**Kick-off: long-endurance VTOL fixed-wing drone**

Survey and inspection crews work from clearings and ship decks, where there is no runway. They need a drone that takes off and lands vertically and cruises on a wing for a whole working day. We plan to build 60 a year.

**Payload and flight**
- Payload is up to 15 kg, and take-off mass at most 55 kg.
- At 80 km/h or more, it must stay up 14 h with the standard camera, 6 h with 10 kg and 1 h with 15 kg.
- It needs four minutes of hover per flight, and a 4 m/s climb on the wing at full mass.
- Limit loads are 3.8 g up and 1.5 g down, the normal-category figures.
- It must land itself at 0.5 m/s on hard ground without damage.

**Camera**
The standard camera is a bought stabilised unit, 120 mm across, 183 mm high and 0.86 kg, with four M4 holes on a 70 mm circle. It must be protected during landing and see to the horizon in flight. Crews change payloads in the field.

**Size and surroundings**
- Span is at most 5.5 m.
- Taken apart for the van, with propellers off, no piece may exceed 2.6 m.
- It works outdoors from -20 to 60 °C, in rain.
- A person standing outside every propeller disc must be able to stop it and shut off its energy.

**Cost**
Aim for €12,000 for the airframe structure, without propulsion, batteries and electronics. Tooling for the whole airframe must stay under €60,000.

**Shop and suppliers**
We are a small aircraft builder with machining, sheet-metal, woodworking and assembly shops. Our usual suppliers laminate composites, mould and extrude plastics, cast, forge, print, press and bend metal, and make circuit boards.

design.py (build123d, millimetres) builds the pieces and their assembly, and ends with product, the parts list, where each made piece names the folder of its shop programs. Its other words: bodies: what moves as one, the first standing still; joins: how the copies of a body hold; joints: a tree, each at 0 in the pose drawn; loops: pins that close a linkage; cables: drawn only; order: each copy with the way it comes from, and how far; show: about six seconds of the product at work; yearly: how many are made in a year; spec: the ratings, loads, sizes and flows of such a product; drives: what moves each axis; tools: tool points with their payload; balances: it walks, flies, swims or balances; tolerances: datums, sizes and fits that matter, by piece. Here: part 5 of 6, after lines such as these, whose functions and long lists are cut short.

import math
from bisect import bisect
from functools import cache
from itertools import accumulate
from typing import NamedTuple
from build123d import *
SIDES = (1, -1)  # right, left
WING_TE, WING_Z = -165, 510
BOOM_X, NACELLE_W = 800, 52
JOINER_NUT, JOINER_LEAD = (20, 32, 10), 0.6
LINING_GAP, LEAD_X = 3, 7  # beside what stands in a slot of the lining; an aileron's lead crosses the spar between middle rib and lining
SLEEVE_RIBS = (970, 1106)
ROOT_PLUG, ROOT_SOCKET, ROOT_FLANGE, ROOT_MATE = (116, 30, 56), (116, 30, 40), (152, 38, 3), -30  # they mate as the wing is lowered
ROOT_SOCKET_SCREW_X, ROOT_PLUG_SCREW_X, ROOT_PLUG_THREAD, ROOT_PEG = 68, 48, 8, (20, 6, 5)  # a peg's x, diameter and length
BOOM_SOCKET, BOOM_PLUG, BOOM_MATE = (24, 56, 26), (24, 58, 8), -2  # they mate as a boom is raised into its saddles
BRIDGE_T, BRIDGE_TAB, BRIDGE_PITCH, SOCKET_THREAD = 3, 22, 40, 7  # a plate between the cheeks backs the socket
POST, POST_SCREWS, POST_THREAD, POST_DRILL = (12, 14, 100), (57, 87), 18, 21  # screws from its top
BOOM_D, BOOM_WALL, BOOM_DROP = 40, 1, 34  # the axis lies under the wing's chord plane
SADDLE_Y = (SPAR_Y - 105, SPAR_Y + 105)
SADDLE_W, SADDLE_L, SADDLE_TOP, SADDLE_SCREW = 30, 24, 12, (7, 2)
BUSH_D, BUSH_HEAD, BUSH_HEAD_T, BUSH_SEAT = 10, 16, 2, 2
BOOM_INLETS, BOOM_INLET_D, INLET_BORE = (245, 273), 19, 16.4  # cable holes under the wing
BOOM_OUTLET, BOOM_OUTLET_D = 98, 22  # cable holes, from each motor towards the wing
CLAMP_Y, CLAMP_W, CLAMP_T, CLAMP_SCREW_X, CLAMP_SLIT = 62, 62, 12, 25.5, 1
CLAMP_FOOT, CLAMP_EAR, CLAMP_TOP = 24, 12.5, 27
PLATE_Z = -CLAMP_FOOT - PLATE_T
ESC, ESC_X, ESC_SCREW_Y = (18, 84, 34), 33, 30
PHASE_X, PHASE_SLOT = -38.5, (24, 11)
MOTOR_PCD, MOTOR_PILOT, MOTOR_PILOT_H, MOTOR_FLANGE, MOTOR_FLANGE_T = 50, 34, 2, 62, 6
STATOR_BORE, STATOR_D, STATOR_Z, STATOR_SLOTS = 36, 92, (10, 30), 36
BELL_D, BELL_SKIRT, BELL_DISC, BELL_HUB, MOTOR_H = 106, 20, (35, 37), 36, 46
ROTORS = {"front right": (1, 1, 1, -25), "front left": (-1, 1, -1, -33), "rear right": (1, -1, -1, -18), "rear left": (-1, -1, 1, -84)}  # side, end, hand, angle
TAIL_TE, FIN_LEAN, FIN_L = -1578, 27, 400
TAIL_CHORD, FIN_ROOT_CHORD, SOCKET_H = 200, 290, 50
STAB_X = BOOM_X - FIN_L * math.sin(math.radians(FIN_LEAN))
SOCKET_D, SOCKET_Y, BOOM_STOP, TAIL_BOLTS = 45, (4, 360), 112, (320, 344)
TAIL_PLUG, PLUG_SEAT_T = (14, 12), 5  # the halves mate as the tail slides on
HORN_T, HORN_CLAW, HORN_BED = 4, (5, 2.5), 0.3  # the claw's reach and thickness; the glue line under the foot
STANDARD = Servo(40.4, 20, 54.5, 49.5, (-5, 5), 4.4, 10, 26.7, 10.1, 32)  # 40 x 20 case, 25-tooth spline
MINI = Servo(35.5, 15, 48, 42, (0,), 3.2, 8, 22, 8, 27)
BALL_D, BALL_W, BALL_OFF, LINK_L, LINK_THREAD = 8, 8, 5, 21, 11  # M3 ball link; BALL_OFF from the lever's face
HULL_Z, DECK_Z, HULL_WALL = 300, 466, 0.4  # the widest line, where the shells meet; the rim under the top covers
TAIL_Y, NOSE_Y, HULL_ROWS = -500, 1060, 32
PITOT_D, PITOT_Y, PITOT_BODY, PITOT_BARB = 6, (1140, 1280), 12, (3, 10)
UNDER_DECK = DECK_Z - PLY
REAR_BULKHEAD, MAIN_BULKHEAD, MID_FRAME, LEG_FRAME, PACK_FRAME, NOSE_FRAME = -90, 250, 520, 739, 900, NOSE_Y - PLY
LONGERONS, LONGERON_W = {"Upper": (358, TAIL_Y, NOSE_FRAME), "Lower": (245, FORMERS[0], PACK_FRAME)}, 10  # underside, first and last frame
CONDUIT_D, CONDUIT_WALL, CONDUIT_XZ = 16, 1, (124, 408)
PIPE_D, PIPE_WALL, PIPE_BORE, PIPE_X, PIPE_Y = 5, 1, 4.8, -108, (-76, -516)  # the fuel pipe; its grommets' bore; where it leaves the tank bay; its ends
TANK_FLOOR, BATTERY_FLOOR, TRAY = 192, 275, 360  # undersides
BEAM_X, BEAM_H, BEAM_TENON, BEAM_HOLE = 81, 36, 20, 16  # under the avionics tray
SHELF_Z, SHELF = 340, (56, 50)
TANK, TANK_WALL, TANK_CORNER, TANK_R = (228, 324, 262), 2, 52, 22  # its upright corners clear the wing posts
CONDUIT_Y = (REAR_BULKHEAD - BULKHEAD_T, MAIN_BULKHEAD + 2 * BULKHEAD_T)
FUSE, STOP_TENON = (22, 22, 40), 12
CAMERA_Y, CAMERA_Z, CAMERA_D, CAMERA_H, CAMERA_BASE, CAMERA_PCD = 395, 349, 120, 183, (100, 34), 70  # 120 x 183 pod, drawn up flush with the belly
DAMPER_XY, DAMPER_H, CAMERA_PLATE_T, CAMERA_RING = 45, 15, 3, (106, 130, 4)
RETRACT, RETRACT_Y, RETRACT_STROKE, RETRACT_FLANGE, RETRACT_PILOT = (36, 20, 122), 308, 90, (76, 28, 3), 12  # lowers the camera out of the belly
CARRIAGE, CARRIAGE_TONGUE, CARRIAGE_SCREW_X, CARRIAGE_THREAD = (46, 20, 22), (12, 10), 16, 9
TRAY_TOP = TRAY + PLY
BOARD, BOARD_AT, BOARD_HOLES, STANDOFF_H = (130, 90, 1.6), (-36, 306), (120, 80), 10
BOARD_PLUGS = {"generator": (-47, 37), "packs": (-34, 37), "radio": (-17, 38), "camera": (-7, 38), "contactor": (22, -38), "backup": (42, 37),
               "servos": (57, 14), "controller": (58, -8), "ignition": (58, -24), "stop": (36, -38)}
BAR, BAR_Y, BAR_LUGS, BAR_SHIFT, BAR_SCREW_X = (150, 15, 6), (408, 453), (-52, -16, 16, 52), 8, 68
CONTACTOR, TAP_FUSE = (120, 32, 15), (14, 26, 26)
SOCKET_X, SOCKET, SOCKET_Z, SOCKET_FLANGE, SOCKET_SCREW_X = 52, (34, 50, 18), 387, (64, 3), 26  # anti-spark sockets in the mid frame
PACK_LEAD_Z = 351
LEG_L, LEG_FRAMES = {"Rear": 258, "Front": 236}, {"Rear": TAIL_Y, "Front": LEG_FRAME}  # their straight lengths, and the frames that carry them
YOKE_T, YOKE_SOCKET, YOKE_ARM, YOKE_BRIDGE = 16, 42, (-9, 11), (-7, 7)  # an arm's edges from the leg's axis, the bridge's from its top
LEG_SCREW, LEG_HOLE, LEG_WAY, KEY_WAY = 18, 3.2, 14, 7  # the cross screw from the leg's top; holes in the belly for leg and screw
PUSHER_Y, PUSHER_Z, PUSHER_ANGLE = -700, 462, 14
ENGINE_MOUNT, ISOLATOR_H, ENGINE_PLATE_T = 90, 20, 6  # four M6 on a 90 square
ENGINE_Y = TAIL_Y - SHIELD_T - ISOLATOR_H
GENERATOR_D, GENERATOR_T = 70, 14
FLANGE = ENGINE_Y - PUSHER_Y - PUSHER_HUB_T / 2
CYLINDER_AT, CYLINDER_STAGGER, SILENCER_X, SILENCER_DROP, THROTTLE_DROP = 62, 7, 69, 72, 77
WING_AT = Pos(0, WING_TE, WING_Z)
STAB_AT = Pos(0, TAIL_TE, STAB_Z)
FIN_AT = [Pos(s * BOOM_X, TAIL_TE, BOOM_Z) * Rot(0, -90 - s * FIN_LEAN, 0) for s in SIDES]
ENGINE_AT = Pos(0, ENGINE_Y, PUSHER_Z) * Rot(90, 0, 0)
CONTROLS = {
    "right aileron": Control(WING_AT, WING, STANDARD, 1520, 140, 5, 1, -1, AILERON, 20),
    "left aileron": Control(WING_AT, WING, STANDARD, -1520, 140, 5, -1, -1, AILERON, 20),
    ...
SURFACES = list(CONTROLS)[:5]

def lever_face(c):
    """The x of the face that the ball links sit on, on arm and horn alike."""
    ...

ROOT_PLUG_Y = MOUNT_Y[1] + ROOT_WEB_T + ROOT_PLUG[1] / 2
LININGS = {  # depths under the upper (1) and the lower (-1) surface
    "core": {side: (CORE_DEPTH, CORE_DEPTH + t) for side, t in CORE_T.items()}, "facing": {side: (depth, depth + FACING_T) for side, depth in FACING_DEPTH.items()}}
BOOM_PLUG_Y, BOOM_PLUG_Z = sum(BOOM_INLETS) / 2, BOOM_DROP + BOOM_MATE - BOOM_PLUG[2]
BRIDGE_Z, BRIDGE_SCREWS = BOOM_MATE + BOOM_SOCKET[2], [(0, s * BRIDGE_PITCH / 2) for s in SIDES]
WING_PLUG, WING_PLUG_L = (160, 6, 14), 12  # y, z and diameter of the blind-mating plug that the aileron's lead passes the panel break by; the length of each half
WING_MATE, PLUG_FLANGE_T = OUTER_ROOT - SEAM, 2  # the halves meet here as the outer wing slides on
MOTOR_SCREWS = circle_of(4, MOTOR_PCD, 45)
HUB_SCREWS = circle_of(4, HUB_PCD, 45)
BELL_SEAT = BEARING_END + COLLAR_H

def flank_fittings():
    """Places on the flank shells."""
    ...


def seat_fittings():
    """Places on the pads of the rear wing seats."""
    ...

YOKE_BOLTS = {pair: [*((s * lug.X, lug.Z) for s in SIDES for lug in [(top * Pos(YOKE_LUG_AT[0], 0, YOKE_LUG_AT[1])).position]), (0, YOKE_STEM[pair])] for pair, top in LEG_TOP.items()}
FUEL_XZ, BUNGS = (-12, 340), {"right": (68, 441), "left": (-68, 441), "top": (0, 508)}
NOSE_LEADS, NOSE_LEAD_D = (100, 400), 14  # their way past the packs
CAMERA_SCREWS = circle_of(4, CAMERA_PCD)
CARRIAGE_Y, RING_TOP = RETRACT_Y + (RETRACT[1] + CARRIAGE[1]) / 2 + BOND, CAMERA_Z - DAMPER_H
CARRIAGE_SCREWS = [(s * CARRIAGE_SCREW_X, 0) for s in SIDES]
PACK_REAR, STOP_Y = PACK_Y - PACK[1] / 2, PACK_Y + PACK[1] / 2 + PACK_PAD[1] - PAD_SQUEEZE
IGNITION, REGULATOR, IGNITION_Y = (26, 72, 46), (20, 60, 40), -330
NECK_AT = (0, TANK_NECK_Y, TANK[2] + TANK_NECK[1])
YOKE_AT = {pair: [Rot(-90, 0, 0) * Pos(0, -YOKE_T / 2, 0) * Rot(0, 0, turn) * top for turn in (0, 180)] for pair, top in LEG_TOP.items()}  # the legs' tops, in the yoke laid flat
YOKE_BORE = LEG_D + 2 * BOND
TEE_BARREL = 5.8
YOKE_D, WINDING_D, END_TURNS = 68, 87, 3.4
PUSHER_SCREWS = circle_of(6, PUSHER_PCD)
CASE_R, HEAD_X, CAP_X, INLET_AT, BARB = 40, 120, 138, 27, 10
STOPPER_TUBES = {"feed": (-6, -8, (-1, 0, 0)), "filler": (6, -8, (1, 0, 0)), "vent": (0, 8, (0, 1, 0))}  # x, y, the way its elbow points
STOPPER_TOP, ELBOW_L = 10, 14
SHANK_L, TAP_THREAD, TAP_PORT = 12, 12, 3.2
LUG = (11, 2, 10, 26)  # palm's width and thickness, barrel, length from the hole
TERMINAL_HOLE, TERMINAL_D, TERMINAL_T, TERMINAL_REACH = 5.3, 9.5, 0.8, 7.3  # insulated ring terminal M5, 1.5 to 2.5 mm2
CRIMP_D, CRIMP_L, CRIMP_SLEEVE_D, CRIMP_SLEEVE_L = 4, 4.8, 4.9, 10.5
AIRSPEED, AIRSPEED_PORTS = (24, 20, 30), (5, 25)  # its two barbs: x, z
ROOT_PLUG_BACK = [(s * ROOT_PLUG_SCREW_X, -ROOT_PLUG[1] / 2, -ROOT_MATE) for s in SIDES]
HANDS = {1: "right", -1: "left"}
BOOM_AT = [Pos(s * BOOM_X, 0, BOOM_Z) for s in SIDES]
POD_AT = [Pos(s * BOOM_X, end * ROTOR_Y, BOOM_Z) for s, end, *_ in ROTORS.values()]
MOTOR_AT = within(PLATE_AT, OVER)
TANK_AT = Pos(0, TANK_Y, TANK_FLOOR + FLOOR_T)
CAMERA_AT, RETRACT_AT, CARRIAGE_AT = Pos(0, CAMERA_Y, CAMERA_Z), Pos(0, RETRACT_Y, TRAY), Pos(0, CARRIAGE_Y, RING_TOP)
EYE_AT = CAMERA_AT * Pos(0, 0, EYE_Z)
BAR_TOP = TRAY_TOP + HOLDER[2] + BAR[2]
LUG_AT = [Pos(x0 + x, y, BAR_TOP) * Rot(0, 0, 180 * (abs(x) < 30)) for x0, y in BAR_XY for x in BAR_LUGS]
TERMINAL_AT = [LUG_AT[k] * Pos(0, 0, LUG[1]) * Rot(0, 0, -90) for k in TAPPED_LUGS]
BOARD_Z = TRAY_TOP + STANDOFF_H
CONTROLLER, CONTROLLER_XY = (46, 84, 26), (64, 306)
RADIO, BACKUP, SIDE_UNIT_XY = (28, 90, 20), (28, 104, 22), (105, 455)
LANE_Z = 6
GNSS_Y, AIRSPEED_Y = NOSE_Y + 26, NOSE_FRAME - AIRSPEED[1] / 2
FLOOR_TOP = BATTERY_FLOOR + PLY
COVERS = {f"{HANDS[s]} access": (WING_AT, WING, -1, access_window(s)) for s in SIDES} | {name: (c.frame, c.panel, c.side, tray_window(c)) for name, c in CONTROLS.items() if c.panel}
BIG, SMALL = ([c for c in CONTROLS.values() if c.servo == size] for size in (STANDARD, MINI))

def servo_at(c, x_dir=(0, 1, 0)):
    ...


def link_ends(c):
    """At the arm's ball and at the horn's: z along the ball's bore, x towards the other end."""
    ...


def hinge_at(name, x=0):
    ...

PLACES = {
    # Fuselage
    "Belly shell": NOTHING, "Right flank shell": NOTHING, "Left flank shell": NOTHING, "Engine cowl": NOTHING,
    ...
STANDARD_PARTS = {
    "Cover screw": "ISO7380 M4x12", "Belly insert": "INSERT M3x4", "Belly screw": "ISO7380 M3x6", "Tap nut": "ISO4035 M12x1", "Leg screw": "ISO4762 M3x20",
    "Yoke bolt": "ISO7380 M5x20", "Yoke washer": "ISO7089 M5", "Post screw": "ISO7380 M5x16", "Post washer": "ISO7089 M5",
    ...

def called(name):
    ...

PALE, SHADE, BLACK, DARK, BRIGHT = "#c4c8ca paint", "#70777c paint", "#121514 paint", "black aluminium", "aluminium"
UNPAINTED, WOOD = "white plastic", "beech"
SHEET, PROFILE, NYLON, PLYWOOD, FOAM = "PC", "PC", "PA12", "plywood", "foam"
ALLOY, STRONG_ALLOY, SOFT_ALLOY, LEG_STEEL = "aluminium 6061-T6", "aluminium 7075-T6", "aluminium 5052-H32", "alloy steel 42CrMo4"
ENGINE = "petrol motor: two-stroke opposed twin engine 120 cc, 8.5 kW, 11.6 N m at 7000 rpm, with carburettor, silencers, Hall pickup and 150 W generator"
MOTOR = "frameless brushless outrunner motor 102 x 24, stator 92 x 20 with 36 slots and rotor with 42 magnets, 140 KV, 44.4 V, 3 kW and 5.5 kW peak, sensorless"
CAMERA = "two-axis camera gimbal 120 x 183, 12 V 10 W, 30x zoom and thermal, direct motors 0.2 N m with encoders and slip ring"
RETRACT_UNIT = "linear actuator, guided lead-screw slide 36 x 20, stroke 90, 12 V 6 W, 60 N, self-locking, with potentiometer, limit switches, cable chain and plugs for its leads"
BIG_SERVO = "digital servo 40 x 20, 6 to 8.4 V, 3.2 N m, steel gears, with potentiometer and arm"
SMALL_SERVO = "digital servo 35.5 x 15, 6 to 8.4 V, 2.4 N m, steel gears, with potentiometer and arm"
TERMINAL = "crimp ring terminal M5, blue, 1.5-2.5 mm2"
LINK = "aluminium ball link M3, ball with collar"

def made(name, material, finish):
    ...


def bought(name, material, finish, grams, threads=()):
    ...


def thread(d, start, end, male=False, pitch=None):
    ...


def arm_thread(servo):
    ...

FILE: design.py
TAPPED = {
    "Wing post": [thread(6, (0, 0, 0), (0, 0, -POST_THREAD)), *(thread(5, *[(0, s * POST[1] / 2, -down) for s in SIDES]) for down in POST_SCREWS)],
    **{f"{pair} leg yoke": [*(thread(5, (x, z, YOKE_T), (x, z, 0)) for x, z in YOKE_BOLTS[pair]),
                            *(thread(3, *[(at * Pos(x, 0, -LEG_SCREW)).position for x in (YOKE_ARM[1], YOKE_BORE / 2)]) for at in YOKE_AT[pair])] for pair in LEG_L},
    "Joiner nut": [thread(6, (0, 0, 0), (0, 0, -JOINER_NUT[2]))],
    "Boom saddle": [thread(6, (0, BOOM_D / 2 + BUSH_SEAT, 0), (0, BOOM_DROP + SADDLE_TOP, 0)),
                    *(thread(4, *[(x * SADDLE_W / 2, BOOM_DROP + SADDLE_SCREW[1], s * SADDLE_SCREW[0]) for x in SIDES]) for s in SIDES)],
    "Clamp cap": [thread(4, (0, CLAMP_TOP, 0), (0, BOOM_D / 2, 0)), *(thread(4, (s * CLAMP_SCREW_X, CLAMP_SLIT / 2, 0), (s * CLAMP_SCREW_X, CLAMP_EAR, 0)) for s in SIDES)],
    "Motor base": [thread(4, (x, y, 0), (x, y, MOTOR_FLANGE_T)) for x, y in MOTOR_SCREWS],
    "Motor bell": [thread(4, (x, y, MOTOR_H), (x, y, BELL_SEAT)) for x, y in HUB_SCREWS],
    "Aileron horn": [thread(3, (0, -STANDARD.arm, HORN_T), (0, -STANDARD.arm, 0))],
    "Tail horn": [thread(3, (0, -MINI.arm, HORN_T), (0, -MINI.arm, 0))],
    "Bus bar": [thread(5, (x, 0, BAR[2]), (x, 0, 0)) for x in BAR_LUGS]}
TEE_NUT = bought("tee nut M4 x 6, four prongs, steel", "mild steel", "zinc steel", 2, [thread(4, (0, 0, -TEE_BARREL), (0, 0, 1.1))])

SHANK = [thread(6, (0, 0, 0), (0, 0, -SHANK_L), True, 0.75)]

PIECES = {
    **{name: made(name, material, finish) for name, material, finish in [
        ("Belly shell", SOFT_ALLOY, BLACK),
        ("Right flank shell", SOFT_ALLOY, PALE),
        ("Left flank shell", SOFT_ALLOY, PALE),
        ("Engine cowl", NYLON, PALE),
        ("Rear wing fairing", NYLON, PALE),
        ("Front wing fairing", NYLON, PALE),
        ("Right rear wing seat", NYLON, PALE),
        ("Right front wing seat", NYLON, PALE),
        ("Left rear wing seat", NYLON, PALE),
        ("Left front wing seat", NYLON, PALE),
        ("Hatch", NYLON, PALE),
        ("Nose cover", NYLON, PALE),
        ("Tail cone", NYLON, BLACK),
        ("Firewall", PLYWOOD, BLACK),
        ("Rear former", PLYWOOD, WOOD),
        ("Front former", PLYWOOD, WOOD),
        ("Upper longeron", PLYWOOD, WOOD),
        ("Lower longeron", PLYWOOD, WOOD),
        ("Rear bulkhead", PLYWOOD, WOOD),
        ("Main bulkhead", PLYWOOD, BLACK),
        ("Mid frame", PLYWOOD, BLACK),
        ("Leg frame", PLYWOOD, BLACK),
        ("Nose frame", PLYWOOD, WOOD),
        ("Deck plate", PLYWOOD, WOOD),
        ("Tank floor", PLYWOOD, WOOD),
        ("Avionics tray", PLYWOOD, BLACK),
        ("Battery floor", PLYWOOD, BLACK),
        ("Pack stop", PLYWOOD, WOOD),
        ("Keel", PLYWOOD, WOOD),
        ("Tank beam", PLYWOOD, WOOD),
        ("Pack frame", PLYWOOD, WOOD),
        ("Pack clamp", NYLON, UNPAINTED),
        ("Avionics lid", NYLON, UNPAINTED),
        ("Conduit", "PVC", "grey plastic"),
        ("Heat shield", "stainless steel 304", BLACK),
        ("Floor beam", PLYWOOD, BLACK),
        ("Nose shelf", PLYWOOD, WOOD),
        ("Belly frame", NYLON, BLACK),
        ("Belly hatch", NYLON, BLACK),
        ("Rear leg", LEG_STEEL, "#3c4046 paint"),
        ("Front leg", LEG_STEEL, "#3c4046 paint"),
        ("Rear leg yoke", ALLOY, BRIGHT),
        ("Front leg yoke", ALLOY, BRIGHT),
        ("Fuel tank", "HDPE", "white plastic"),
        ("Fuel pipe", SOFT_ALLOY, BRIGHT),
        ("Pusher plate", ALLOY, BRIGHT),
        ("Bus bar holder", NYLON, UNPAINTED),
        ("Bus bar", "copper", "#d9641e paint"),
        ("Bus bar guard", NYLON, UNPAINTED),
        ("Power board", "FR4", "green plastic"),
        ("Camera plate", ALLOY, DARK),
        ("Camera ring", ALLOY, DARK),
        ("Middle rib", PLYWOOD, WOOD),
        ("Right root fillet", NYLON, BLACK),
        ("Left root fillet", NYLON, BLACK),
        ("Right inner upper skin", PLYWOOD, PALE),
        ("Right inner lower skin", PLYWOOD, BLACK),
        ("Left inner upper skin", PLYWOOD, PALE),
        ("Left inner lower skin", PLYWOOD, BLACK),
        ("Right inner nose cap", SHEET, PALE),
        ("Left inner nose cap", SHEET, PALE),
        ("Root web", PLYWOOD, WOOD),
        ("Centre spar", STRONG_ALLOY, BRIGHT),
        ("Rear spar", ALLOY, BRIGHT),
        ("Centre rib A", PLYWOOD, WOOD),
        ("Centre rib B", PLYWOOD, WOOD),
        ("Centre rib C", PLYWOOD, WOOD),
        ("Wing mount", ALLOY, BRIGHT),
        ("Wing post", ALLOY, BRIGHT),
        ("Saddle cheek", STRONG_ALLOY, BRIGHT),
        ("Socket bridge", ALLOY, BRIGHT),
        ("Boom saddle", ALLOY, BRIGHT),
        ("Nacelle nose", NYLON, SHADE),
        ("Nacelle tail", NYLON, SHADE),
        ("Right access frame", NYLON, UNPAINTED),
        ("Right access cover", NYLON, "#77836f paint"),
        ("Left access frame", NYLON, UNPAINTED),
        ("Left access cover", NYLON, "#77836f paint"),
        ("Right aileron frame", NYLON, UNPAINTED),
        ("Right aileron tray", NYLON, BLACK),
        ("Left aileron frame", NYLON, UNPAINTED),
        ("Left aileron tray", NYLON, BLACK),
        ("Elevator frame", NYLON, UNPAINTED),
        ("Elevator tray", NYLON, BLACK),
        ("Right rudder frame", NYLON, UNPAINTED),
        ("Right rudder tray", NYLON, SHADE),
        ("Left rudder frame", NYLON, UNPAINTED),
        ("Left rudder tray", NYLON, SHADE),
        ("Right upper skin", PLYWOOD, PALE),
        ("Right lower skin", PLYWOOD, BLACK),
        ("Left upper skin", PLYWOOD, PALE),
        ("Left lower skin", PLYWOOD, BLACK),
        ("Right nose cap", SHEET, PALE),
        ("Left nose cap", SHEET, PALE),
        ("Wing joiner", STRONG_ALLOY, BRIGHT),
        ("Joiner nut", ALLOY, BRIGHT),
        ("Joiner sleeve", ALLOY, BRIGHT),
        ("Root rib", PLYWOOD, WOOD),
        ("Tip rib", PLYWOOD, WOOD),
        ("Incidence dowel", STRONG_ALLOY, BRIGHT),
        ("Outer spar", "spruce", "spruce"),
        ("Inner shear block", PLYWOOD, WOOD),
        ("Outer shear block", PLYWOOD, WOOD),
        ("Nose rib A", PLYWOOD, WOOD),
        ("Nose rib B", PLYWOOD, WOOD),
        ("Nose rib C", PLYWOOD, WOOD),
        ("Nose rib D", PLYWOOD, WOOD),
        ("Nose rib E", PLYWOOD, WOOD),
        ("Nose rib F", PLYWOOD, WOOD),
        ("Nose rib G", PLYWOOD, WOOD),
        ("Rear rib A", PLYWOOD, WOOD),
        ("Rear rib B", PLYWOOD, WOOD),
        ("Rear rib C", PLYWOOD, WOOD),
        ("Rear rib D", PLYWOOD, WOOD),
        ("Rear rib E", PLYWOOD, WOOD),
        ("Rear rib F", PLYWOOD, WOOD),
        ("Rear rib G", PLYWOOD, WOOD),
        ("Long stringer", "spruce", "spruce"),
        ("Short stringer", "spruce", "spruce"),
        ("Inner aileron web", PLYWOOD, WOOD),
        ("Outer aileron web", PLYWOOD, WOOD),
        ("Aileron", PROFILE, "black plastic"),
        ("Aileron horn", ALLOY, DARK),
        ("Aileron hinge rod", STRONG_ALLOY, BRIGHT),
        ("Right winglet", NYLON, SHADE),
        ("Left winglet", NYLON, SHADE),
        ("Boom", STRONG_ALLOY, BLACK),
        ("Boom doubler", STRONG_ALLOY, BRIGHT),
        ("Inlet seat", NYLON, UNPAINTED),
        ("Boom bush", ALLOY, DARK),
        ("Motor plate", STRONG_ALLOY, DARK),
        ("Clamp foot", ALLOY, DARK),
        ("Clamp cap", ALLOY, DARK),
        ("Front pod", NYLON, BLACK),
        ("Rear pod", NYLON, BLACK),
        ("Motor base", ALLOY, DARK),
        ("Bearing spacer", ALLOY, BRIGHT),
        ("Motor shaft", "stainless steel 420", "stainless steel"),
        ("Motor bell", STRONG_ALLOY, DARK),
        ("Hub plate", ALLOY, DARK),
        ("Stabiliser upper skin", PLYWOOD, PALE),
        ("Stabiliser lower skin", PLYWOOD, BLACK),
        ("Stabiliser nose cap", SHEET, PALE),
        ("Stabiliser spar", STRONG_ALLOY, BRIGHT),
        ("Stabiliser rib", PLYWOOD, WOOD),
        ("Stabiliser web", PLYWOOD, WOOD),
        ("Elevator", PROFILE, "black plastic"),
        ("Elevator hinge rod", STRONG_ALLOY, BRIGHT),
        ("Tail horn", ALLOY, DARK),
        ("Right fin inner skin", PLYWOOD, PALE),
        ("Right fin outer skin", PLYWOOD, PALE),
        ("Left fin inner skin", PLYWOOD, PALE),
        ("Left fin outer skin", PLYWOOD, PALE),
        ("Fin nose cap", SHEET, PALE),
        ("Fin spar", STRONG_ALLOY, BRIGHT),
        ("Fin web", PLYWOOD, WOOD),
        ("Rudder", PROFILE, "#c4c8ca plastic"),
        ("Rudder hinge rod", STRONG_ALLOY, BRIGHT),
        ("Right tail socket", NYLON, PALE),
        ("Left tail socket", NYLON, PALE),
        ("Boom cap", NYLON, "white plastic"),
        ("Tail corner", NYLON, BLACK),
        ("Plug seat", NYLON, UNPAINTED),
        ("Wing plug seat", NYLON, UNPAINTED),
        ("Tail bush", ALLOY, DARK),
        ("Right inner upper core", FOAM, UNPAINTED),
        ("Right inner upper facing", PLYWOOD, WOOD),
        ("Right inner lower core", FOAM, UNPAINTED),
        ("Right inner lower facing", PLYWOOD, WOOD),
        ("Left inner upper core", FOAM, UNPAINTED),
        ("Left inner upper facing", PLYWOOD, WOOD),
        ("Left inner lower core", FOAM, UNPAINTED),
        ("Left inner lower facing", PLYWOOD, WOOD),
        ("Seam strap", PLYWOOD, WOOD),
    ]},
    **{called(name): {"bought": size} for name, size in STANDARD_PARTS.items()},
    "Firewall bung": bought("split grommet for a 26 hole in an 8 wall, 7 bore", "silicone", "black rubber", 6),
    "Throttle grommet": bought("oval grommet for a 13.5 x 6 slot in an 8 wall", "rubber FKM", "black rubber", 0.6),
    "Hose grommet": bought("rubber grommet for a 9 hole in a 4 wall, 4.8 bore", "rubber NBR", "black rubber", 0.4),
    "Pipe grommet": bought("rubber grommet for a 9 hole in an 8 wall, 4.8 bore", "rubber FKM", "black rubber", 1),
    "Lid seal": bought("rubber edge channel for 6 mm plate, 740 long", "rubber EPDM", "black rubber", 9),
    "Hatch coaming": bought("rubber edge channel with a 6 mm lip, for 6 mm plate, 820 long", "rubber EPDM", "black rubber", 22),
    "Floor tee nut": TEE_NUT,
    "Pitot tube": bought("pitot-static probe 6 x 140, two barbs for 2.5 bore hose", "aluminium", BRIGHT, 9),
    "Tee nut": TEE_NUT,
    "Frame tee nut": TEE_NUT,
    "Foot": bought("rubber end cap for 10 mm tube, with a steel washer in its sole", "rubber EPDM", "black rubber", 3),
    "Tank stopper": bought("petrol tank bung with feed, filler and vent elbows and a felt pickup on a stiff tube", "rubber NBR", "black rubber", 35),
    "Tank strap": bought("hook-and-loop strap 25 x 1100", "fabric", "black fabric", 23) | {"flexible": True},
    "Fuel tap": bought("quarter-turn panel fuel tap M12 x 1, with two barbs for 3 bore hose", "aluminium", BRIGHT, 12, [thread(TAP_THREAD, (0, 0, 0), (0, 0, -SHANK_L), True, 1)]),
    "Filler valve": bought("self-closing fuelling valve for a 6.4 hole, with a barb for 3 bore hose", "aluminium", BRIGHT, 4, SHANK),
    "Vent nipple": bought("fuel fitting for a 6.4 hole, with a barb for 3 bore hose", "aluminium", BRIGHT, 3, SHANK),
    "Engine isolator": bought("fail-safe silicone buffer mount 25 x 20 M6 with interlocking cups, stud 18 mm and tapped hole", "zinc steel", "black rubber", 32, [thread(6, (0, 0, 0), (0, 0, -18), True), thread(6, (0, 0, ISOLATOR_H), (0, 0, ISOLATOR_H - 7))]),
    "Engine crankcase": bought(ENGINE, "aluminium", "#55553c paint", 850),
    "Generator": bought(ENGINE, "steel", "blackened steel", 200),
    "Regulator": bought("rectifier and regulator, three-phase in, 51 V 150 W out", "aluminium", DARK, 90),
    "Engine crankshaft": bought(ENGINE, "steel", "steel", 620, [thread(5, (x, y, FLANGE), (x, y, FLANGE - 12.5)) for x, y in PUSHER_SCREWS]),
    "Carburettor": bought(ENGINE, "aluminium", BRIGHT, 180),
    "Engine cylinder": bought(ENGINE, "aluminium", BLACK, 470),
    "Spark plug cap": bought(ENGINE, "steel", BLACK, 40),
    "Silencer": bought(ENGINE, "aluminium", "#d4d4d0 paint", 120),
    "Throttle lever": bought(ENGINE, "steel", "steel", 10, arm_thread(STANDARD)),
    "Ignition unit": bought("twin capacitor-discharge ignition unit, 6 to 8.4 V 1 A, with speed output", "aluminium", BRIGHT, 190),
    "Pusher propeller": bought("wooden pusher propeller 27 x 12 inch", "beech", "#8a6f58 paint", 260),
    "Lift battery": bought("lithium polymer battery 12S 44.4 V 12 Ah 25C, with protection, thermistor and pull handle", "lithium polymer", "#26417a plastic", 2850),
    "Hoop lining": bought("sponge rubber edge trim for 6 mm plate, cushion 16 x 10, 360 long", "foam", "black rubber", 14),
    "Pack pad": bought("self-adhesive sponge rubber strip 20 x 8, 120 long", "foam", "black rubber", 3),
    "Contactor": bought("solid-state contactor 60 V 300 A, 600 A peak, with precharge, normally open, control 5 to 12 V", "PBT-GF30", "black plastic", 190,
                        [thread(5, (x, 0, 0), (x, 0, -9)) for x in BAR_LUGS]),
    "Tap fuse": bought("sealed in-line fuse holder with blade fuse 7.5 A 58 V", "PA6", "black plastic", 8),
    "Root socket": bought("right-angle floating blind-mate socket with a two-hole flange, four 10 mm poles of 300 A and 30 signal pins, sealed face", "PA6", "#e0a81c plastic", 115),
    "Root plug": bought("right-angle blind-mate plug with guide pins, four 10 mm poles of 300 A and 30 signal pins, two pegs and two M4 inserts", "PA6", "#e0a81c plastic", 125,
                        [thread(4, (x, y, z), (x, y + ROOT_PLUG_THREAD, z)) for x, y, z in ROOT_PLUG_BACK]),
    "Pack fuse": bought("bolt-on terminal fuse 200 A 58 V, with cover", "PBT-GF30", "black plastic", 45),
    "Arming plug": bought("anti-spark plug and flanged panel socket 180 A, 300 A peak, keyed, with Hall current sensor", "PA6", "#e0a81c plastic", 45),
    "Ring terminal": bought(TERMINAL, "copper", "tin", 0.8),
    "Terminal sleeve": bought(TERMINAL, "PVC", "blue plastic", 0.1),
    "Cable lug": bought("tube cable lug 16 mm2, M5", "copper", "tin", 7),
    "Board standoff": bought("hexagon standoff M3 x 10, female-female, 5.5 across flats, brass", "brass", "brass", 1.8, [thread(3, (0, 0, z), (0, 0, STANDOFF_H / 2)) for z in (0, STANDOFF_H)]),
    "Flight controller": bought("flight controller 5 V 3 W, with damped inertial sensors, barometer and 14 servo outputs", "aluminium", "#d9641e plastic", 90),
    "Radio": bought("data and video radio 12 V 8 W, 30 km, with receiver", "ABS", "black plastic", 90),
    "Backup battery": bought("backup lithium polymer pack 2S 7.4 V 2.2 Ah, with protection and thermistor", "lithium polymer", "#26417a plastic", 125),
    "Satellite receiver": bought("GNSS receiver and compass module 5 V 0.5 W", "ABS", "black plastic", 35),
    "Airspeed sensor": bought("differential pressure airspeed sensor 5 V 0.1 W", "ABS", "black plastic", 12),
    "Aerial": bought("stub aerial with SMA bulkhead socket", "brass", "black plastic", 15, SHANK),
    "Status light": bought("multicolour status lamp 5 V 0.3 W", "PC", "green plastic", 3, SHANK),
    "Backup switch": bought("sealed toggle switch for a 6.4 hole, 28 V 15 A", "brass", "chrome", 6, SHANK),
    "Stop switch": bought("sealed two-pole locking toggle switch, off - on - on, for a 6.4 hole, 28 V 3 A", "brass", "chrome", 6, SHANK),
    "Panel nut": bought("panel nut M6 x 0.75, 8 across flats", "brass", "chrome", 0.6, [thread(6, (0, 0, 0), (0, 0, 2.5), pitch=0.75)]),
    "Camera damper": bought("rubber buffer mount 15 x 15 M4, two studs 10 mm", "zinc steel", "black rubber", 8, [thread(4, (0, 0, z), (0, 0, z + way), True) for z, way in ((0, -10), (DAMPER_H, 10))]),
    "Camera retract": bought(RETRACT_UNIT, "aluminium", DARK, 150),
    "Retract carriage": bought(RETRACT_UNIT, "aluminium", DARK, 40, [thread(4, (x, y, 0), (x, y, CARRIAGE_THREAD)) for x, y in CARRIAGE_SCREWS]),
    "Camera base": bought(CAMERA, "aluminium", BLACK, 190, [thread(4, (x, y, 0), (x, y, -9)) for x, y in CAMERA_SCREWS]),
    "Camera yoke": bought(CAMERA, "aluminium", BLACK, 210),
    "Camera eye": bought(CAMERA, "aluminium", BLACK, 448),
    "Camera window": bought(CAMERA, "glass", "clear", 6),
    "Mount grommet": bought("rubber edge channel for 10 mm plate, 140 long", "rubber EPDM", "black rubber", 3),
    "Cheek grommet": bought("rubber edge channel for 3 mm plate, 160 long", "rubber EPDM", "black rubber", 2),
    "Blind grommet": bought("blind rubber grommet for a 13 hole in a 0.8 wall", "rubber EPDM", "#c4c8ca plastic", 0.4),
    "Boom socket": bought("floating blind-mate socket, two 10 mm poles of 300 A and 12 signal pins, sealed face, two M3 inserts", "PA6", "#e0a81c plastic", 50,
                          [thread(3, (x, y, BOOM_SOCKET[2]), (x, y, BOOM_SOCKET[2] - SOCKET_THREAD)) for x, y in BRIDGE_SCREWS]),
    "Boom plug": bought("blind-mate plug with guide pins, two 10 mm poles of 300 A and 12 signal pins, two pegs and two screw holes", "PA6", "#e0a81c plastic", 32),
    "Wing plug": bought("blind-mating keyed connector half, 3 floating pins, 5 A, waterproof", "PA6", "black plastic", 4),
    "Outlet grommet": bought("open rubber grommet for a 22 hole in a 1 wall", "rubber EPDM", "black rubber", 1),
    "Phase grommet": bought("oval rubber grommet for a 24 x 11 slot in a 3 wall", "rubber EPDM", "black rubber", 0.8),
    "Motor controller": bought("sensorless brushless motor controller 12S, 150 A, potted to IP67, with heat sink and capacitors", "aluminium", DARK, 130, [thread(3, (0, s * ESC_SCREW_Y, 0), (0, s * ESC_SCREW_Y, 6)) for s in SIDES]),
    "Stator core": bought(MOTOR, "electrical steel", "steel", 380),
    "Stator windings": bought(MOTOR, "copper", "copper", 190),
    "Bearing outer ring": {"bought": "BEARING 6001"},
    "Bearing inner ring": {"bought": "BEARING 6001"},
    "Shaft circlip": bought("shaft circlip DIN 471 12 x 1, groove 11.5 x 1.1", "spring steel", "blackened steel", 0.5),
    "Magnet ring": bought(MOTOR, "steel", "blackened steel", 220),
    "Front right propeller": bought("carbon propeller 32 x 11 inch, anticlockwise", "carbon fibre", "black plastic", 125),
    "Front left propeller": bought("carbon propeller 32 x 11 inch, clockwise", "carbon fibre", "black plastic", 125),
    "Rear right propeller": bought("carbon propeller 30 x 10.5 inch, clockwise", "carbon fibre", "black plastic", 110),
    "Rear left propeller": bought("carbon propeller 30 x 10.5 inch, anticlockwise", "carbon fibre", "black plastic", 110),
    "Tail plug": bought("blind-mating keyed connector half, 6 floating pins, 5 A", "PA6", "black plastic", 3),
    "Servo": bought(BIG_SERVO, "aluminium", "black plastic", 62),
    "Servo arm": bought(BIG_SERVO, "aluminium", DARK, 5, arm_thread(STANDARD)),
    "Tail servo": bought(SMALL_SERVO, "aluminium", "black plastic", 38),
    "Tail servo arm": bought(SMALL_SERVO, "aluminium", DARK, 4, arm_thread(MINI)),
    "Link eye": bought(LINK, "aluminium", DARK, 2, [thread(3, (LINK_L, 0, 0), (LINK_THREAD, 0, 0))]),
    "Link ball": bought(LINK, "brass", "brass", 1.5),
}


def each(*names):
    return [f"{called(name)}-{k + 1}" for name in names for k in range(len(PLACES[name]))]


def share(k, count, *names):
    """The copies that belong to the k-th of so many like units."""
    return [copy for name in names for copy in each(name)[k * len(PLACES[name]) // count : (k + 1) * len(PLACES[name]) // count]]


def place(copy):
    name, number = copy.rsplit("-", 1)
    return PLACES[name.split(",")[0]][int(number) - 1]


def point(frame, x=0, y=0, z=0):
    return [round(v, 3) for v in (frame * Pos(x, y, z)).position]


def heading(frame, x=0, y=0, z=1):
    return [round(v, 5) + 0 for v in (frame * Pos(x, y, z)).position - frame.position]


def stringers(k, side):
    """Those of the k-th outer wing's upper (1) or lower (-1) skin."""
    return [copy for copy in share(k, 2, "Long stringer", "Short stringer") if side * heading(place(copy))[2] > 0]


LIFT_PROPELLERS = each(*[f"{name.capitalize()} propeller" for name in ROTORS])
LEVERS = dict(zip(CONTROLS, each("Aileron horn", "Tail horn", "Throttle lever")))
FLAPS = dict(zip(SURFACES, each("Aileron", "Elevator", "Rudder")))
PUSHRODS = dict(zip(CONTROLS, each("Aileron pushrod", "Tail pushrod", "Throttle pushrod")))
SERVOS = {name: share((BIG if c in BIG else SMALL).index(c), 3, *(("Servo", "Servo arm", "Servo screw") if c in BIG else ("Tail servo", "Tail servo arm", "Tail servo screw")))
          for name, c in CONTROLS.items()}  # case, arm, screws
ENGINE_PARTS = each("Engine crankcase", "Generator", "Engine crankshaft", "Carburettor", "Engine cylinder", "Spark plug cap", "Silencer", "Throttle lever")
CAMERA_PARTS = each("Camera base", "Camera yoke", "Camera eye", "Camera window")
FLANK_PARTS, SEAT_PARTS = each("Aerial", "Backup switch", "Stop switch", "Status light"), each("Fuel tap", "Filler valve", "Vent nipple")
WING_SEATS = each(*[f"{hand} {end} wing seat" for hand in ("Right", "Left") for end in ("rear", "front")])
TAIL_FORMERS, LONGERON_COPIES = each("Rear former", "Front former"), each(*[f"{level} longeron" for level in LONGERONS])
FRAMES = each("Firewall", "Rear bulkhead", "Main bulkhead", "Mid frame", "Leg frame", "Pack frame", "Nose frame")
LEGS, YOKES = each("Rear leg", "Front leg"), each("Rear leg yoke", "Front leg yoke")
NOSE_RIBS, REAR_RIBS = ([f"{part} rib {letter}" for letter in "ABCDEFG"] for part in ("Nose", "Rear"))
COVER_SKINS = dict(zip(COVERS, each("Right inner lower skin", "Left inner lower skin", "Right lower skin", "Left lower skin", "Stabiliser lower skin", "Right fin inner skin", "Left fin inner skin")))


# ---------------------------------------------------------------- Axes

BODIES, JOINTS, LOOPS, DRIVES = {"frame": []}, [], [], []


def axis(name, copies, at, way, on="frame", limits=None, kind="hinge"):
    BODIES[name] = copies
    JOINTS.append({"name": name, "type": kind, "on": on, "moves": name, "at": at, "axis": way} | ({"range": limits} if limits else {}))


def drive(name, by, rated, peak, speed):
    DRIVES.append({"joint": name, "by": by, "rated": rated, "peak": peak, "speed": speed})


for k, (name, (_, _, hand, _)) in enumerate(ROTORS.items()):
    turning = share(k, 4, "Motor shaft", "Motor bell", "Magnet ring", "Bearing inner ring", "Bearing spacer", "Shaft circlip", "Hub plate", "Hub screw")
    axis(f"{name} rotor", [*turning, LIFT_PROPELLERS[k]], point(MOTOR_AT[k], z=STATOR_Z[1]), [0, 0, hand])
    drive(f"{name} rotor", share(k, 4, "Stator core", "Magnet ring"), 6, 10, 5500 * 6)  # hover: 135 N and 4.5 N m, in front 165 N and 5.9 N m with 15 kg aboard; full: 240 N, 8.5 N m and 125 A at 41.6 V

axis("pusher", each("Engine crankshaft", "Pusher propeller", "Pusher plate", "Pusher screw"), point(ENGINE_AT, z=CYLINDER_AT), heading(ENGINE_AT))
drive("pusher", each("Engine crankcase", "Engine crankshaft"), 9, 11, 7000 * 6)  # 315 N standing, 45 N at 90 km/h and 4700 rpm; it is started from outside

for k, (name, c) in enumerate(CONTROLS.items()):  # arm, pushrod and horn make a parallelogram; the flight controller, not a stop, ends each range
    span, (arm_end, horn_end) = heading(c.frame, 1, 0, 0), link_ends(c)
    lever = [LEVERS[name], *share(2 * k + 1, 12, "Link ball", "Link screw"), *([FLAPS[name]] if name in FLAPS else [])]
    axis(name, lever, point(hinge_at(name, lever_face(c))), span, limits=[-c.swing, c.swing])
    axis(f"{name} servo", [SERVOS[name][1], *share(2 * k, 12, "Link ball", "Link screw")], point(servo_at(c), z=c.servo.up), span)
    axis(f"{name} link", [PUSHRODS[name], *share(k, 6, "Link eye", "Link nut")], point(arm_end), span, on=f"{name} servo")
    LOOPS.append({"between": [f"{name} link", name], "at": point(horn_end), "axis": span})
    drive(name, SERVOS[name][:2], *((2.2, 3.2) if c in BIG else (1.6, 2.4)), 400)

axis("camera lift", each("Retract carriage", "Carriage screw", "Camera ring", "Camera damper", "Damper nut", "Camera plate", "Camera screw", "Camera base"),
     point(CARRIAGE_AT), [0, 0, 1], limits=[-RETRACT_STROKE, 0], kind="slide")
axis("camera pan", each("Camera yoke"), point(CAMERA_AT, z=-CAMERA_BASE[1]), [0, 0, 1], on="camera lift")
axis("camera tilt", each("Camera eye", "Camera window"), point(EYE_AT), [1, 0, 0], on="camera pan", limits=[-100, 20])
drive("camera lift", each("Camera retract", "Retract carriage"), 30, 60, 40)
drive("camera pan", each("Camera base", "Camera yoke"), 0.1, 0.2, 60)
drive("camera tilt", each("Camera yoke", "Camera eye"), 0.1, 0.2, 60)


# ---------------------------------------------------------------- Joins

def joined(how, these, those):
    return [[a, b, how] for a in these for b in those]


def glued(these, those):
    return joined("glue", these, those)


def paired(how, these, those):
    return [[a, b, how] for a, b in zip(these, those)]


FLANKS, STAB_SKINS = each("Right flank shell", "Left flank shell"), each("Stabiliser upper skin", "Stabiliser lower skin")
INNER_SKINS = [each(f"{hand} inner upper skin", f"{hand} inner lower skin") for hand in ("Right", "Left")]
JOINS = [  # unlike materials are bonded with an elastic polyurethane adhesive, the rest with epoxy
    *glued(each("Belly shell") + FLANKS, FRAMES + TAIL_FORMERS), *glued(FLANKS, each("Belly shell", "Deck plate")), *glued(FLANKS[:1], FLANKS[1:]),
    *paired("glue", FLANKS, each("Upper longeron")), *glued(each("Belly shell"), each("Lower longeron")),
    *glued(each("Upper longeron"), FRAMES + TAIL_FORMERS), *glued(each("Lower longeron"), FRAMES[1:-1] + TAIL_FORMERS),
    *joined("press", each("Fuel pipe"), each("Hose grommet", "Pipe grommet")), *glued(each("Pack stop"), each("Pack pad")),
    *glued(each("Deck plate"), FRAMES[:6] + TAIL_FORMERS + WING_SEATS + each("Tee nut")), *glued(each("Nose frame"), each("Nose shelf")),
    *paired("glue", 2 * each("Nose frame") + 2 * each("Firewall") + 4 * each("Mid frame"), each("Frame tee nut")),
    *glued(each("Keel"), FRAMES[:2]), *glued(each("Tank floor", "Tank beam", "Conduit"), FRAMES[1:3]), *glued(each("Tank floor"), each("Tank beam")),
    *glued(FRAMES[1:2], each("Wing post")[:2]), *glued(FRAMES[2:3], each("Wing post")[2:]),
    *glued(each("Floor beam", "Avionics tray"), FRAMES[2:4]), *glued(each("Avionics tray"), each("Floor beam") + each("Floor tee nut")[:4]),
    *glued(each("Battery floor"), FRAMES[3:] + each("Pack stop") + each("Floor tee nut")[4:]), *glued(each("Avionics tray"), each("Bus bar holder")), *glued(each("Belly shell"), each("Belly frame")),
    *paired("glue", each("Firewall", "Leg frame"), YOKES), *glued(each("Nose cover"), each("Pitot tube")),
    *glued(each("Firewall"), each("Heat shield")),  # with heat-proof silicone
    *glued(each("Avionics tray"), each("Flight controller", "Radio", "Backup battery", "Tap fuse")), *glued(each("Keel"), each("Ignition unit", "Regulator")),  # on hook-and-loop tape, and come off by hand
    *glued(each("Battery floor"), each("Airspeed sensor")), *glued(each("Nose shelf"), each("Satellite receiver")),  # on hook-and-loop tape
    *paired("glue", each("Pack fuse"), each("Lift battery")),  # bolted on the pack's plus stud
    *joined("press", each("Belly insert"), each("Belly frame")), *paired("press", each("Boom plug insert"), sorted(2 * each("Inlet seat"))),  # inserts are melted in
    *(join for k, name in enumerate(COVERS) for join in joined("press", share(k, len(COVERS), "Panel insert"), each(f"{name.capitalize()} frame"))),
    *glued(each("Tank floor"), each("Tank strap")), *joined("tie", each("Tank strap"), each("Fuel tank")),  # bonded under the floor, and closed over the tank by hook and loop
    *paired("press", each("Foot", "Tank stopper"), LEGS + each("Fuel tank")),  # the bung is swollen in the neck by its own screw
    *glued(each("Centre spar", "Rear spar"), each("Middle rib", "Centre rib A", "Centre rib B", "Centre rib C")),
    *glued(each("Centre spar"), each("Wing mount", "Saddle cheek")), *joined("press", each("Stop pin"), each("Centre spar")), *glued(each("Rear spar"), each("Saddle cheek")),
    *glued(each("Root web"), each("Wing mount")), *paired("glue", *INNER_SKINS), *glued(each("Seam strap"), each("Right inner lower skin", "Left inner lower skin")),
    *paired("glue", each(*[f"{name.capitalize()} frame" for name in COVERS]), COVER_SKINS.values()),
    *glued(STAB_SKINS, each("Stabiliser nose cap", "Stabiliser rib", "Stabiliser web")), *glued(each("Stabiliser spar"), each("Stabiliser rib")),
    *paired("glue", FLAPS.values(), LEVERS.values()),
    *paired("press", each("Stator key", "Motor shaft"), each("Motor base", "Motor bell")), *paired("glue", each("Stator core", "Magnet ring"), each("Motor base", "Motor bell")),
    *paired("snap", each("Shaft circlip"), each("Motor shaft"))]
for k in range(4):  # retaining compound holds the outer rings, in an H7 bore; the inner rings sit on a js6 seat
    JOINS += glued(share(k, 4, "Bearing outer ring"), share(k, 4, "Motor base")) + joined("press", share(k, 4, "Bearing inner ring"), share(k, 4, "Motor shaft"))
for k, hand in enumerate(("Right", "Left")):
    own = lambda *names: share(k, 2, *names)
    wing_skins, fin_skins, socket = each(f"{hand} upper skin", f"{hand} lower skin"), each(f"{hand} fin inner skin", f"{hand} fin outer skin"), each(f"{hand} tail socket")
    inner_skins, (cores, facings) = INNER_SKINS[k], (each(f"{hand} inner upper {layer}", f"{hand} inner lower {layer}") for layer in LININGS)
    JOINS += [
        *paired("glue", inner_skins + cores, cores + facings), *glued(facings, own("Centre rib A", "Centre rib B")), *glued(inner_skins[:1], own("Wing mount")),
        *glued(inner_skins, each("Middle rib", f"{hand} root fillet")), *glued(inner_skins[:1], inner_skins[1:] + each("Front wing fairing")),
        *glued(inner_skins, own("Centre rib A", "Centre rib B", "Centre rib C") + each(f"{hand} inner nose cap")), *glued(wing_skins, each(f"{hand} nose cap")),
        *glued(own("Boom"), own("Boom doubler", "Inlet seat")),
        *glued(own("Nacelle nose", "Nacelle tail", "Socket bridge"), own("Saddle cheek")), *glued(own("Wing joiner"), own("Joiner nut")),
        *glued(wing_skins[:1], wing_skins[1:]), *glued(wing_skins, own("Root rib", "Tip rib", "Outer spar", "Inner aileron web", "Outer aileron web", *NOSE_RIBS, *REAR_RIBS)),
        *glued(wing_skins[:1], stringers(k, 1)), *glued(wing_skins[1:], stringers(k, -1)),
        *glued(own("Inner shear block", "Outer shear block"), own("Outer spar", "Joiner sleeve")),
        *glued(own("Outer spar"), own(*NOSE_RIBS, *REAR_RIBS)), *glued(own("Joiner sleeve"), own("Root rib", *REAR_RIBS[:2])),
        *glued(own("Root rib"), own("Incidence dowel") + own("Wing plug")[:1]),
        *glued(own("Wing plug seat"), own("Saddle cheek")[1 - k : 2 - k] + own("Wing plug")[1:]),  # on the outer cheek
        *glued(own("Plug seat"), own("Boom") + own("Tail plug")[:1]),
        *glued(fin_skins, socket + own("Fin web", "Fin nose cap")), *glued(socket, own("Fin spar", "Boom cap") + own("Tail plug")[1:])]


# ---------------------------------------------------------------- Cables and hoses

def cable(d, colour, *corners, on="frame"):
    """Straight from corner to corner, with bends of three diameters' radius or more."""
    corners = [Vector(corner) for corner in corners]
    ways = [(b - a).normalized() for a, b in zip(corners, corners[1:])]
    stations = [(corners[0], ways[0])]
    for corner, before, after in zip(corners[1:], ways, ways[1:]):
        back = max(3.2 * d * math.tan(math.radians(before.get_angle(after)) / 2), d)
        stations += [(corner - before * back, before), (corner + after * back, after)]
    stations.append((corners[-1], ways[-1]))
    return {"d": d, "finish": f"{colour} rubber", "through": [[on, [round(v, 2) for v in at], [round(v, 4) for v in way]] for at, way in stations]}


def via(frame, *corners):
    return [point(frame, *corner) for corner in corners]


def board_plug(name, rise, aside=0):
    x, y = BOARD_PLUGS[name]
    return via(Pos(*BOARD_AT, BOARD_Z), (x + aside, y, BOARD[2]), (x + aside, y, rise))


def controller_plug(x, y, rise):
    return via(Pos(*CONTROLLER_XY, TRAY_TOP + CONTROLLER[2]), (x, y, rise), (x, y, 0))


def unit_plug(side, size, x, y, rise):
    return via(Pos(side * SIDE_UNIT_XY[0], SIDE_UNIT_XY[1], TRAY_TOP + size[2]), (x, y, rise), (x, y, 0))


def flank_plug(name, reach, x=0):
    return via(flank_fittings()[name], (x, 0, -SHANK_L - reach), (x, 0, -SHANK_L))


def seat_plug(name, reach, x=0):
    return via(seat_fittings()[name], (x, 0, -SHANK_L - BARB - reach), (x, 0, -SHANK_L - BARB))


def bung_plug(name, reach):
    x, y, way = STOPPER_TUBES[name]
    return via(TANK_AT * Pos(NECK_AT), *[Vector(x, y, STOPPER_TOP) + Vector(way) * (ELBOW_L + out) for out in (0, reach)])


def root_socket(x, low):
    return via(WING_AT, (x, ROOT_PLUG_Y, low - WING_Z), (x, ROOT_PLUG_Y, ROOT_MATE - ROOT_SOCKET[2]))


def root_plug(x):
    """Aft from the plug, over the root web."""
    return via(WING_AT, (x, ROOT_PLUG_Y - ROOT_PLUG[1] / 2, 20), (x, 380, 20))


def feed_way(s, x, lane):
    """From the root plug along the front lane to a boom's socket."""
    return root_plug(x) + via(WING_AT, (x, 330, LANE_Z), (x, lane, LANE_Z), (s * (BOOM_X - BOOM_SOCKET[0] / 2), lane, LANE_Z))


def conduit_way(x, z, ahead):
    """Aft past the tank."""
    return [(CONDUIT_XZ[0] + x, y, CONDUIT_XZ[1] + z) for y in (ahead, CONDUIT_Y[0] - 20)]


def nose_way(s, x, z):
    """Aft over the packs, then beside their way out."""
    return [(x, PACK_FRAME - 10, NOSE_LEADS[1] + 8 + z), *((s * NOSE_LEADS[0], y, NOSE_LEADS[1] + z) for y in (LEG_FRAME + 60, MID_FRAME - 20))]


POLE_COLOURS = ("red", "black")  # plus, minus
SERVO_LEAD = 4  # three cores in a sleeve
INTO_SOCKET = WING_Z + ROOT_MATE - ROOT_SOCKET[2] + 6


def power_cables():
    """From the packs through fuses, arming plugs, contactor and bus bar to the root socket, and on to the booms; 16 mm2 silicone wire."""
    for pole, colour in enumerate(POLE_COLOURS):
        ends = [point(at, 0, LUG[3], LUG[2] / 2) for at in LUG_AT[4 * pole : 4 * pole + 4]]
        for x, y, z in ends[::3]:
            socket = place("Arming plug-1").position.Y
            yield cable(7, colour, (x, PACK_REAR - FUSE[1] * (not pole), PACK_LEAD_Z), (x, LEG_FRAME - 40, PACK_LEAD_Z), (x, socket + 70, z), (x, socket + SOCKET[1] / 2, z))
            yield cable(7, colour, (x, socket - SOCKET[1] / 2, z), *[(x, BAR_Y[1] + k, z + 2) for k in (16, -2) if not pole], (x, y, z))
        for s, (x, y, z) in zip((-1, 1), ends[1:3]):
            yield cable(8, colour, (x, y, z), (x, 356, z), (x, 356, INTO_SOCKET), (x, WING_TE + ROOT_PLUG_Y + ROOT_SOCKET[1] / 2, INTO_SOCKET))
            yield cable(8, colour, *feed_way(s, 1.5 * x, 276 if abs(x) > BAR_SHIFT else 263))
    plus, minus = (point(at, TERMINAL_REACH + CRIMP_SLEEVE_L, 0, CRIMP_D / 2) for at in TERMINAL_AT)  # the power board's tap, on the packs' side of the contactor
    fuse = place("Tap fuse-1")
    yield cable(2.5, "red", plus, point(fuse, 0, TAP_FUSE[1] / 2, plus[2] - TRAY_TOP))
    yield cable(2.5, "red", *via(fuse, (0, -7, TAP_FUSE[2]), (0, -7, TAP_FUSE[2] + 18)), *board_plug("packs", 34, -2)[::-1])
    yield cable(2.5, "black", minus, (minus[0], 380, minus[2]), (minus[0] - 4, 358, BOARD_Z + 26), *board_plug("packs", 26, 2)[::-1])
    yield cable(2.5, "grey", (0, BAR_Y[0] - BAR[1] / 2, BAR_TOP - 3), (0, 374, BAR_TOP - 3), (0, 352, BOARD_Z + 22), (-14, 320, BOARD_Z + 22), *board_plug("contactor", 22)[::-1])


def boom_way(s, x, y, low):
    """From the boom's plug down through an inlet."""
    return via(BOOM_AT[s < 0], (x, WING_TE + y, BOOM_PLUG_Z), (x, WING_TE + y, low))

def lift_cables(k):
    """Supply pair and signal lead to a motor controller, and the three phases."""
    s, end, *_ = list(ROTORS.values())[k]
    inlet, saddle, pod = BOOM_INLETS[end > 0], SADDLE_Y[end > 0], POD_AT[k]
    for d, colour, x, y, beside, low, level in ((6, "red", 3.1, -3.6, 10, -4, 2), (6, "black", -3.1, -3.6, -10, -4, -4.5), (2.5, "white", 0, 6.4, 10, 4, 6.8)):
        yield cable(d, colour, *boom_way(s, x, inlet + end * y, low), *via(BOOM_AT[s < 0], (beside, WING_TE + saddle + 3 * end, low), (beside, end * 400, low)),
                    *via(pod, (8, -end * (BOOM_OUTLET + 40), level), (8, -end * (BOOM_OUTLET + 13), level), (ESC_X + 4, -end * (BOOM_OUTLET - 18), level), (ESC_X + 4, -end * ESC[1] / 2, level)))
    for y in (-5, 0, 5):
        yield cable(4.5, "black", *via(pod, (ESC_X, y, ESC[2] - CLAMP_FOOT), (ESC_X, y, 25), (PHASE_X + 1, y, 25), (PHASE_X + 1, y, PLATE_Z - STATOR_Z[0] + END_TURNS)))


def servo_plug(name, y, reach=20):
    c = CONTROLS[name]
    return via(c.frame, *[(c.x - c.hand * (c.servo.down + out), y, c.z) for out in (reach, 0)])


def tail_lead(s, x, y, high, aside):
    """Aft through the boom to its plug."""
    return cable(SERVO_LEAD, "white", *boom_way(s, x, BOOM_INLETS[0] + y, high), *via(BOOM_AT[s < 0], (-9, WING_TE + SADDLE_Y[0], high), (-9, TAIL_TE + TAIL_BOLTS[0] - 30, high)),
                 *via(FIN_AT[s < 0], (0, BOOM_STOP + 40, aside), (0, BOOM_STOP + TAIL_PLUG[1], aside)))


def fin_way(s, aside):
    """From the plug's other half up into the fin."""
    return via(FIN_AT[s < 0], (0, BOOM_STOP - TAIL_PLUG[1], aside), (0, 86, aside), (SOCKET_H + 30, 86, aside))


def signal_cables():
    for s, hand in HANDS.items():
        yield cable(5, "grey", *root_socket(49 + 3 * s, TRAY_TOP + CONTROLLER[2]))  # from the flight controller
        yield cable(5, "grey", *feed_way(s, 4 * s, 250))
        yield cable(SERVO_LEAD, "white", *root_plug(24 * s), *via(WING_AT, (LEAD_X * s, 300, 31), (LEAD_X * s, 182, 31), (50 * s, *WING_PLUG[:2]), (s * (WING_MATE - WING_PLUG_L), *WING_PLUG[:2])))
        yield cable(SERVO_LEAD, "white", *via(WING_AT, (s * (WING_MATE + WING_PLUG_L), *WING_PLUG[:2]), (s * SLEEVE_RIBS[1], *WING_PLUG[:2])), *servo_plug(f"{hand} aileron", 130, 80))
        yield tail_lead(s, -4, -2.6, 4, 2.1 * s)
        yield cable(SERVO_LEAD, "white", *fin_way(s, 2.1 * s), *servo_plug(f"{hand} rudder", 92))
    yield tail_lead(1, 4, -2.6, 9, -2.1)
    yield cable(SERVO_LEAD, "white", *fin_way(1, -2.1), *via(FIN_AT[0], (140, 129.6, 0), (220, 129.6, 0), (300, 100, 0), (FIN_L - 12, 100, 0)), *via(STAB_AT, (STAB_X - 12, 100, 0)), *servo_plug("elevator", 100)[1:])


def avionics_cables():
    yield cable(4, "red", *board_plug("servos", 31), *controller_plug(-14, 14, 15))
    yield cable(3, "grey", *board_plug("controller", 28), *controller_plug(-14, -10, 12))
    yield cable(3, "red", *board_plug("radio", 42), *unit_plug(-1, RADIO, 6, -36, 30))
    yield cable(3, "grey", *unit_plug(-1, RADIO, 0, -20, 33)[::-1], (44, 385, 419), *controller_plug(-14, 34, 27))
    yield cable(2.5, "black", (-SIDE_UNIT_XY[0] - 7, SIDE_UNIT_XY[1] - RADIO[1] / 2, TRAY_TOP + 8), (-112, 396, TRAY_TOP + 8), (-112, 380, 335), *flank_plug("aerial", 18))
    for s, x, y, end in ((1, -99, 364, board_plug("camera", 34)[::-1]), (-1, -104, 374, unit_plug(-1, RADIO, -6, -36, 20))):  # supply, video; the retract's cable chain lies between the two lengths
        yield cable(3, "black", *via(CAMERA_AT, (2 * s, -CAMERA_BASE[0] / 2, -7), (2 * s, CARRIAGE_Y + CARRIAGE[1] / 2 - CAMERA_Y, -7)), on="camera lift")
        low = TRAY - BEAM_H - 16 + 3 * s
        yield cable(3, "black", (-RETRACT[0] / 2, RETRACT_Y, low), (x, RETRACT_Y, low), (x, y, low), (x, y, end[0][2]), *end)
    yield cable(3, "red", *unit_plug(1, BACKUP, -6, 17, 33)[::-1], *flank_plug("backup switch", 0, 1.5)[1:])
    yield cable(3, "red", *flank_plug("backup switch", 50, -1.5)[::-1], (60, 400, 424), (38, 343, 424), *board_plug("backup", 48, -2.5)[::-1])
    yield cable(3, "black", *unit_plug(1, BACKUP, -6, -44, 16)[::-1], (38, 348, 404), *board_plug("backup", 28, 2.5)[::-1])
    yield cable(SERVO_LEAD, "grey", *flank_plug("status light", 20)[::-1], *controller_plug(16, 34, 29))
    for s, at in zip(SIDES, PLACES["Arming plug"]):  # current sensors
        yield cable(2, "grey", *via(at, (0, -19, SOCKET[2] / 2), (0, -19, SOCKET[2] / 2 + 34)), *controller_plug(4 + 3 * s, 34, 36))
    from_shelf = [(0, GNSS_Y - 24, SHELF_Z + 14), (0, NOSE_FRAME - 16, SHELF_Z + 14), (0, STOP_Y + 6, NOSE_LEADS[1] + 2)]
    from_sensor = [(-7, AIRSPEED_Y, FLOOR_TOP + AIRSPEED[2]), (-7, AIRSPEED_Y, NOSE_LEADS[1] - 2)]
    for k, start in zip(SIDES, (from_shelf, from_sensor)):
        end = controller_plug(4 - 3 * k, 24, 46 + 2 * k)
        yield cable(2.5, "grey", *start, *nose_way(-1, start[0][0], 2 * k), (end[0][0] - 12, 400, end[0][2]), *end)
    yield cable(SERVO_LEAD, "grey", *flank_plug("stop switch", 22)[::-1], (24, STOP_Y + 4, NOSE_LEADS[1]), *nose_way(1, 16, 0), (36, 410, 416), (36, 268, 416), *board_plug("stop", 40)[::-1])
    for s in SIDES:  # the total and static hoses, each with a loop that lets the nose cover come off; drawn solid
        x, z, port = s * AIRSPEED_PORTS[0], FLOOR_TOP + AIRSPEED_PORTS[1], NOSE_FRAME + PITOT_BARB[1]
        loop = [(x, port + 48, z), (44 * s, port + 48, z - 2), (44 * s, port + 14, z - 4), (s * PITOT_BARB[0], port + 14, HULL_Z)]
        yield cable(4, "white", (x, port, z), *loop, (s * PITOT_BARB[0], PITOT_Y[0] - PITOT_BODY - PITOT_BARB[1], HULL_Z))


def engine_cables():
    """The fuel hoses, petrol-proof, 3 bore and wired onto their barbs, are drawn as solid cables"""
    unit, regulator = place("Ignition unit-1"), place("Regulator-1")
    front, top = IGNITION[1] / 2, IGNITION[2]
    start = board_plug("ignition", 42)
    yield cable(3, "red", *start, *conduit_way(-3, -3, start[0][1]), (30, -250, 385), *via(unit, (4, front + 34, 15), (4, front, 15)))
    yield cable(2.5, "grey", *controller_plug(16, -10, 32)[::-1], *conduit_way(-3, 3, 296), (30, -235, 396), *via(unit, (-4, front + 46, 26), (-4, front, 26)))  # engine speed
    c = CONTROLS["throttle"]
    yield cable(SERVO_LEAD, "white", *controller_plug(16, -18, 26)[::-1], *conduit_way(3, -3, 288), (80, -170, 362), (30, -220, 374), (-10, -235, 374), (-10, -275, 358), (-10, -380, 358), (-10, -400, c.z), (-10, c.y + c.servo.axis, c.z))
    yield cable(3, "red", *board_plug("generator", 58), (90, 322, BOARD_Z + 58), *conduit_way(3, 3, 300), *via(regulator, (20, 110, 34), (0, 60, 32), (0, REGULATOR[1] / 2, 32)))
    for s, hand in HANDS.items():
        x, z = BUNGS[hand]
        yield cable(6, "black", *via(unit, (5 * s, -20, top), (5 * s, -20, top + 30)), (x, -410, 446), (x, TAIL_Y + 30, z), (x, TAIL_Y - 21, z), (s * CAP_X, TAIL_Y - 21, PUSHER_Z),
                    point(ENGINE_AT, s * CAP_X, 0, CYLINDER_AT + s * CYLINDER_STAGGER - 30))
    x, z = BUNGS["top"]
    yield cable(3, "grey", *via(unit, (0, -29, top), (0, -29, z - unit.position.Z)), (x - 1.6, TAIL_Y + 40, z), (x - 1.6, ENGINE_Y - 25, z), *via(ENGINE_AT, (0, 50, 90), (0, 38, 90)))  # pickup
    yield cable(3, "black", *via(regulator, (0, -12, REGULATOR[2]), (0, -12, z - regulator.position.Z)), (x + 1.6, TAIL_Y + 40, z),
                *via(ENGINE_AT, *[(x + 1.6, high, -GENERATOR_T / 2) for high in (z - PUSHER_Z, GENERATOR_D / 2)]))
    x, z = FUEL_XZ
    yield cable(5, "yellow", *bung_plug("feed", 14), *seat_plug("tap", 14, TAP_PORT))  # the tap lies above the fuel and ahead of every other joint
    down = PIPE_Y[0] + 18  # in the corner between tank and wing post
    yield cable(5, "yellow", *seat_plug("tap", 22, -TAP_PORT)[::-1], (-96, down - 7, DECK_Z + 6), (PIPE_X, down, UNDER_DECK - 26), (PIPE_X, down, z), (PIPE_X, PIPE_Y[0], z))
    inlet = point(ENGINE_AT, x, -THROTTLE_DROP - BARB, CYLINDER_AT - INLET_AT)
    yield cable(8, "black", (x, PIPE_Y[1], z), (x, inlet[1], z), inlet)  # in a fire sleeve, midway between the silencers
    yield cable(5, "yellow", *bung_plug("filler", 20), *seat_plug("filler", 14))
    roof, nipple = TANK_AT.position.Z + TANK[2] + 5, seat_plug("vent", 22)
    yield cable(5, "yellow", *bung_plug("vent", 16), *[(u, v, roof) for u, v in ((30, 70), (30, 215), (80, 215))], *nipple)  # it loops forward, so that no fuel runs out in a climb


# ---------------------------------------------------------------- Order of assembly

RIGHT, LEFT, AHEAD, AFT, ABOVE, BELOW = [1, 0, 0], [-1, 0, 0], [0, 1, 0], [0, -1, 0], [0, 0, 1], [0, 0, -1]


def put(copies, way=None, travel=60, **words):
    return [{"put": copies} | ({"from": way, "travel": travel} if way else {}) | words]


def in_turn(copies, way=None, travel=60, **words):
    return [step for copy in copies for step in put([copy], way, travel, **words)]


def driven(copies, travel=20, sense=1):
    """Screws, nuts and pins, each along its own axis."""
    ways = {}
    for copy in copies:
        ways.setdefault(tuple(heading(place(copy), z=sense)), []).append(copy)
    return [step for way, alike in ways.items() for step in put(alike, list(way), travel)]


def reached(copies, travel, *stops):
    """Fasteners inside the fuselage: along their axis, then from stop to stop, each (x on their own side, z) with None for no change."""
    steps = []
    for copy in copies:
        x, _, z = point(place(copy), z=travel)
        path, side = [heading(place(copy), z=travel)], math.copysign(1, x)
        for to_x, to_z in stops:
            path.append([0 if to_x is None else round(side * to_x - x, 1), 0, 0 if to_z is None else round(to_z - z, 1)])
            x, z = x + path[-1][0], z + path[-1][2]
        steps += put([copy], path=path)
    return steps


OUT_OF_THE_TOP = (None, 700)


def group(name, steps, way, travel=60):
    """Built aside, then put in as one."""
    return [{"group": name, "steps": steps}, *put([f"@{name}"], way, travel)]


def lined_skin(name, skin, way, travel, layers=()):
    """A skin with the layers of its lining and the frames of its covers."""
    lining = in_turn(layers, [-v for v in way])
    return group(name, put([skin]) + lining + [step for cover in COVERS if COVER_SKINS[cover] == skin for step in frame_steps(cover, 60)], way, travel)
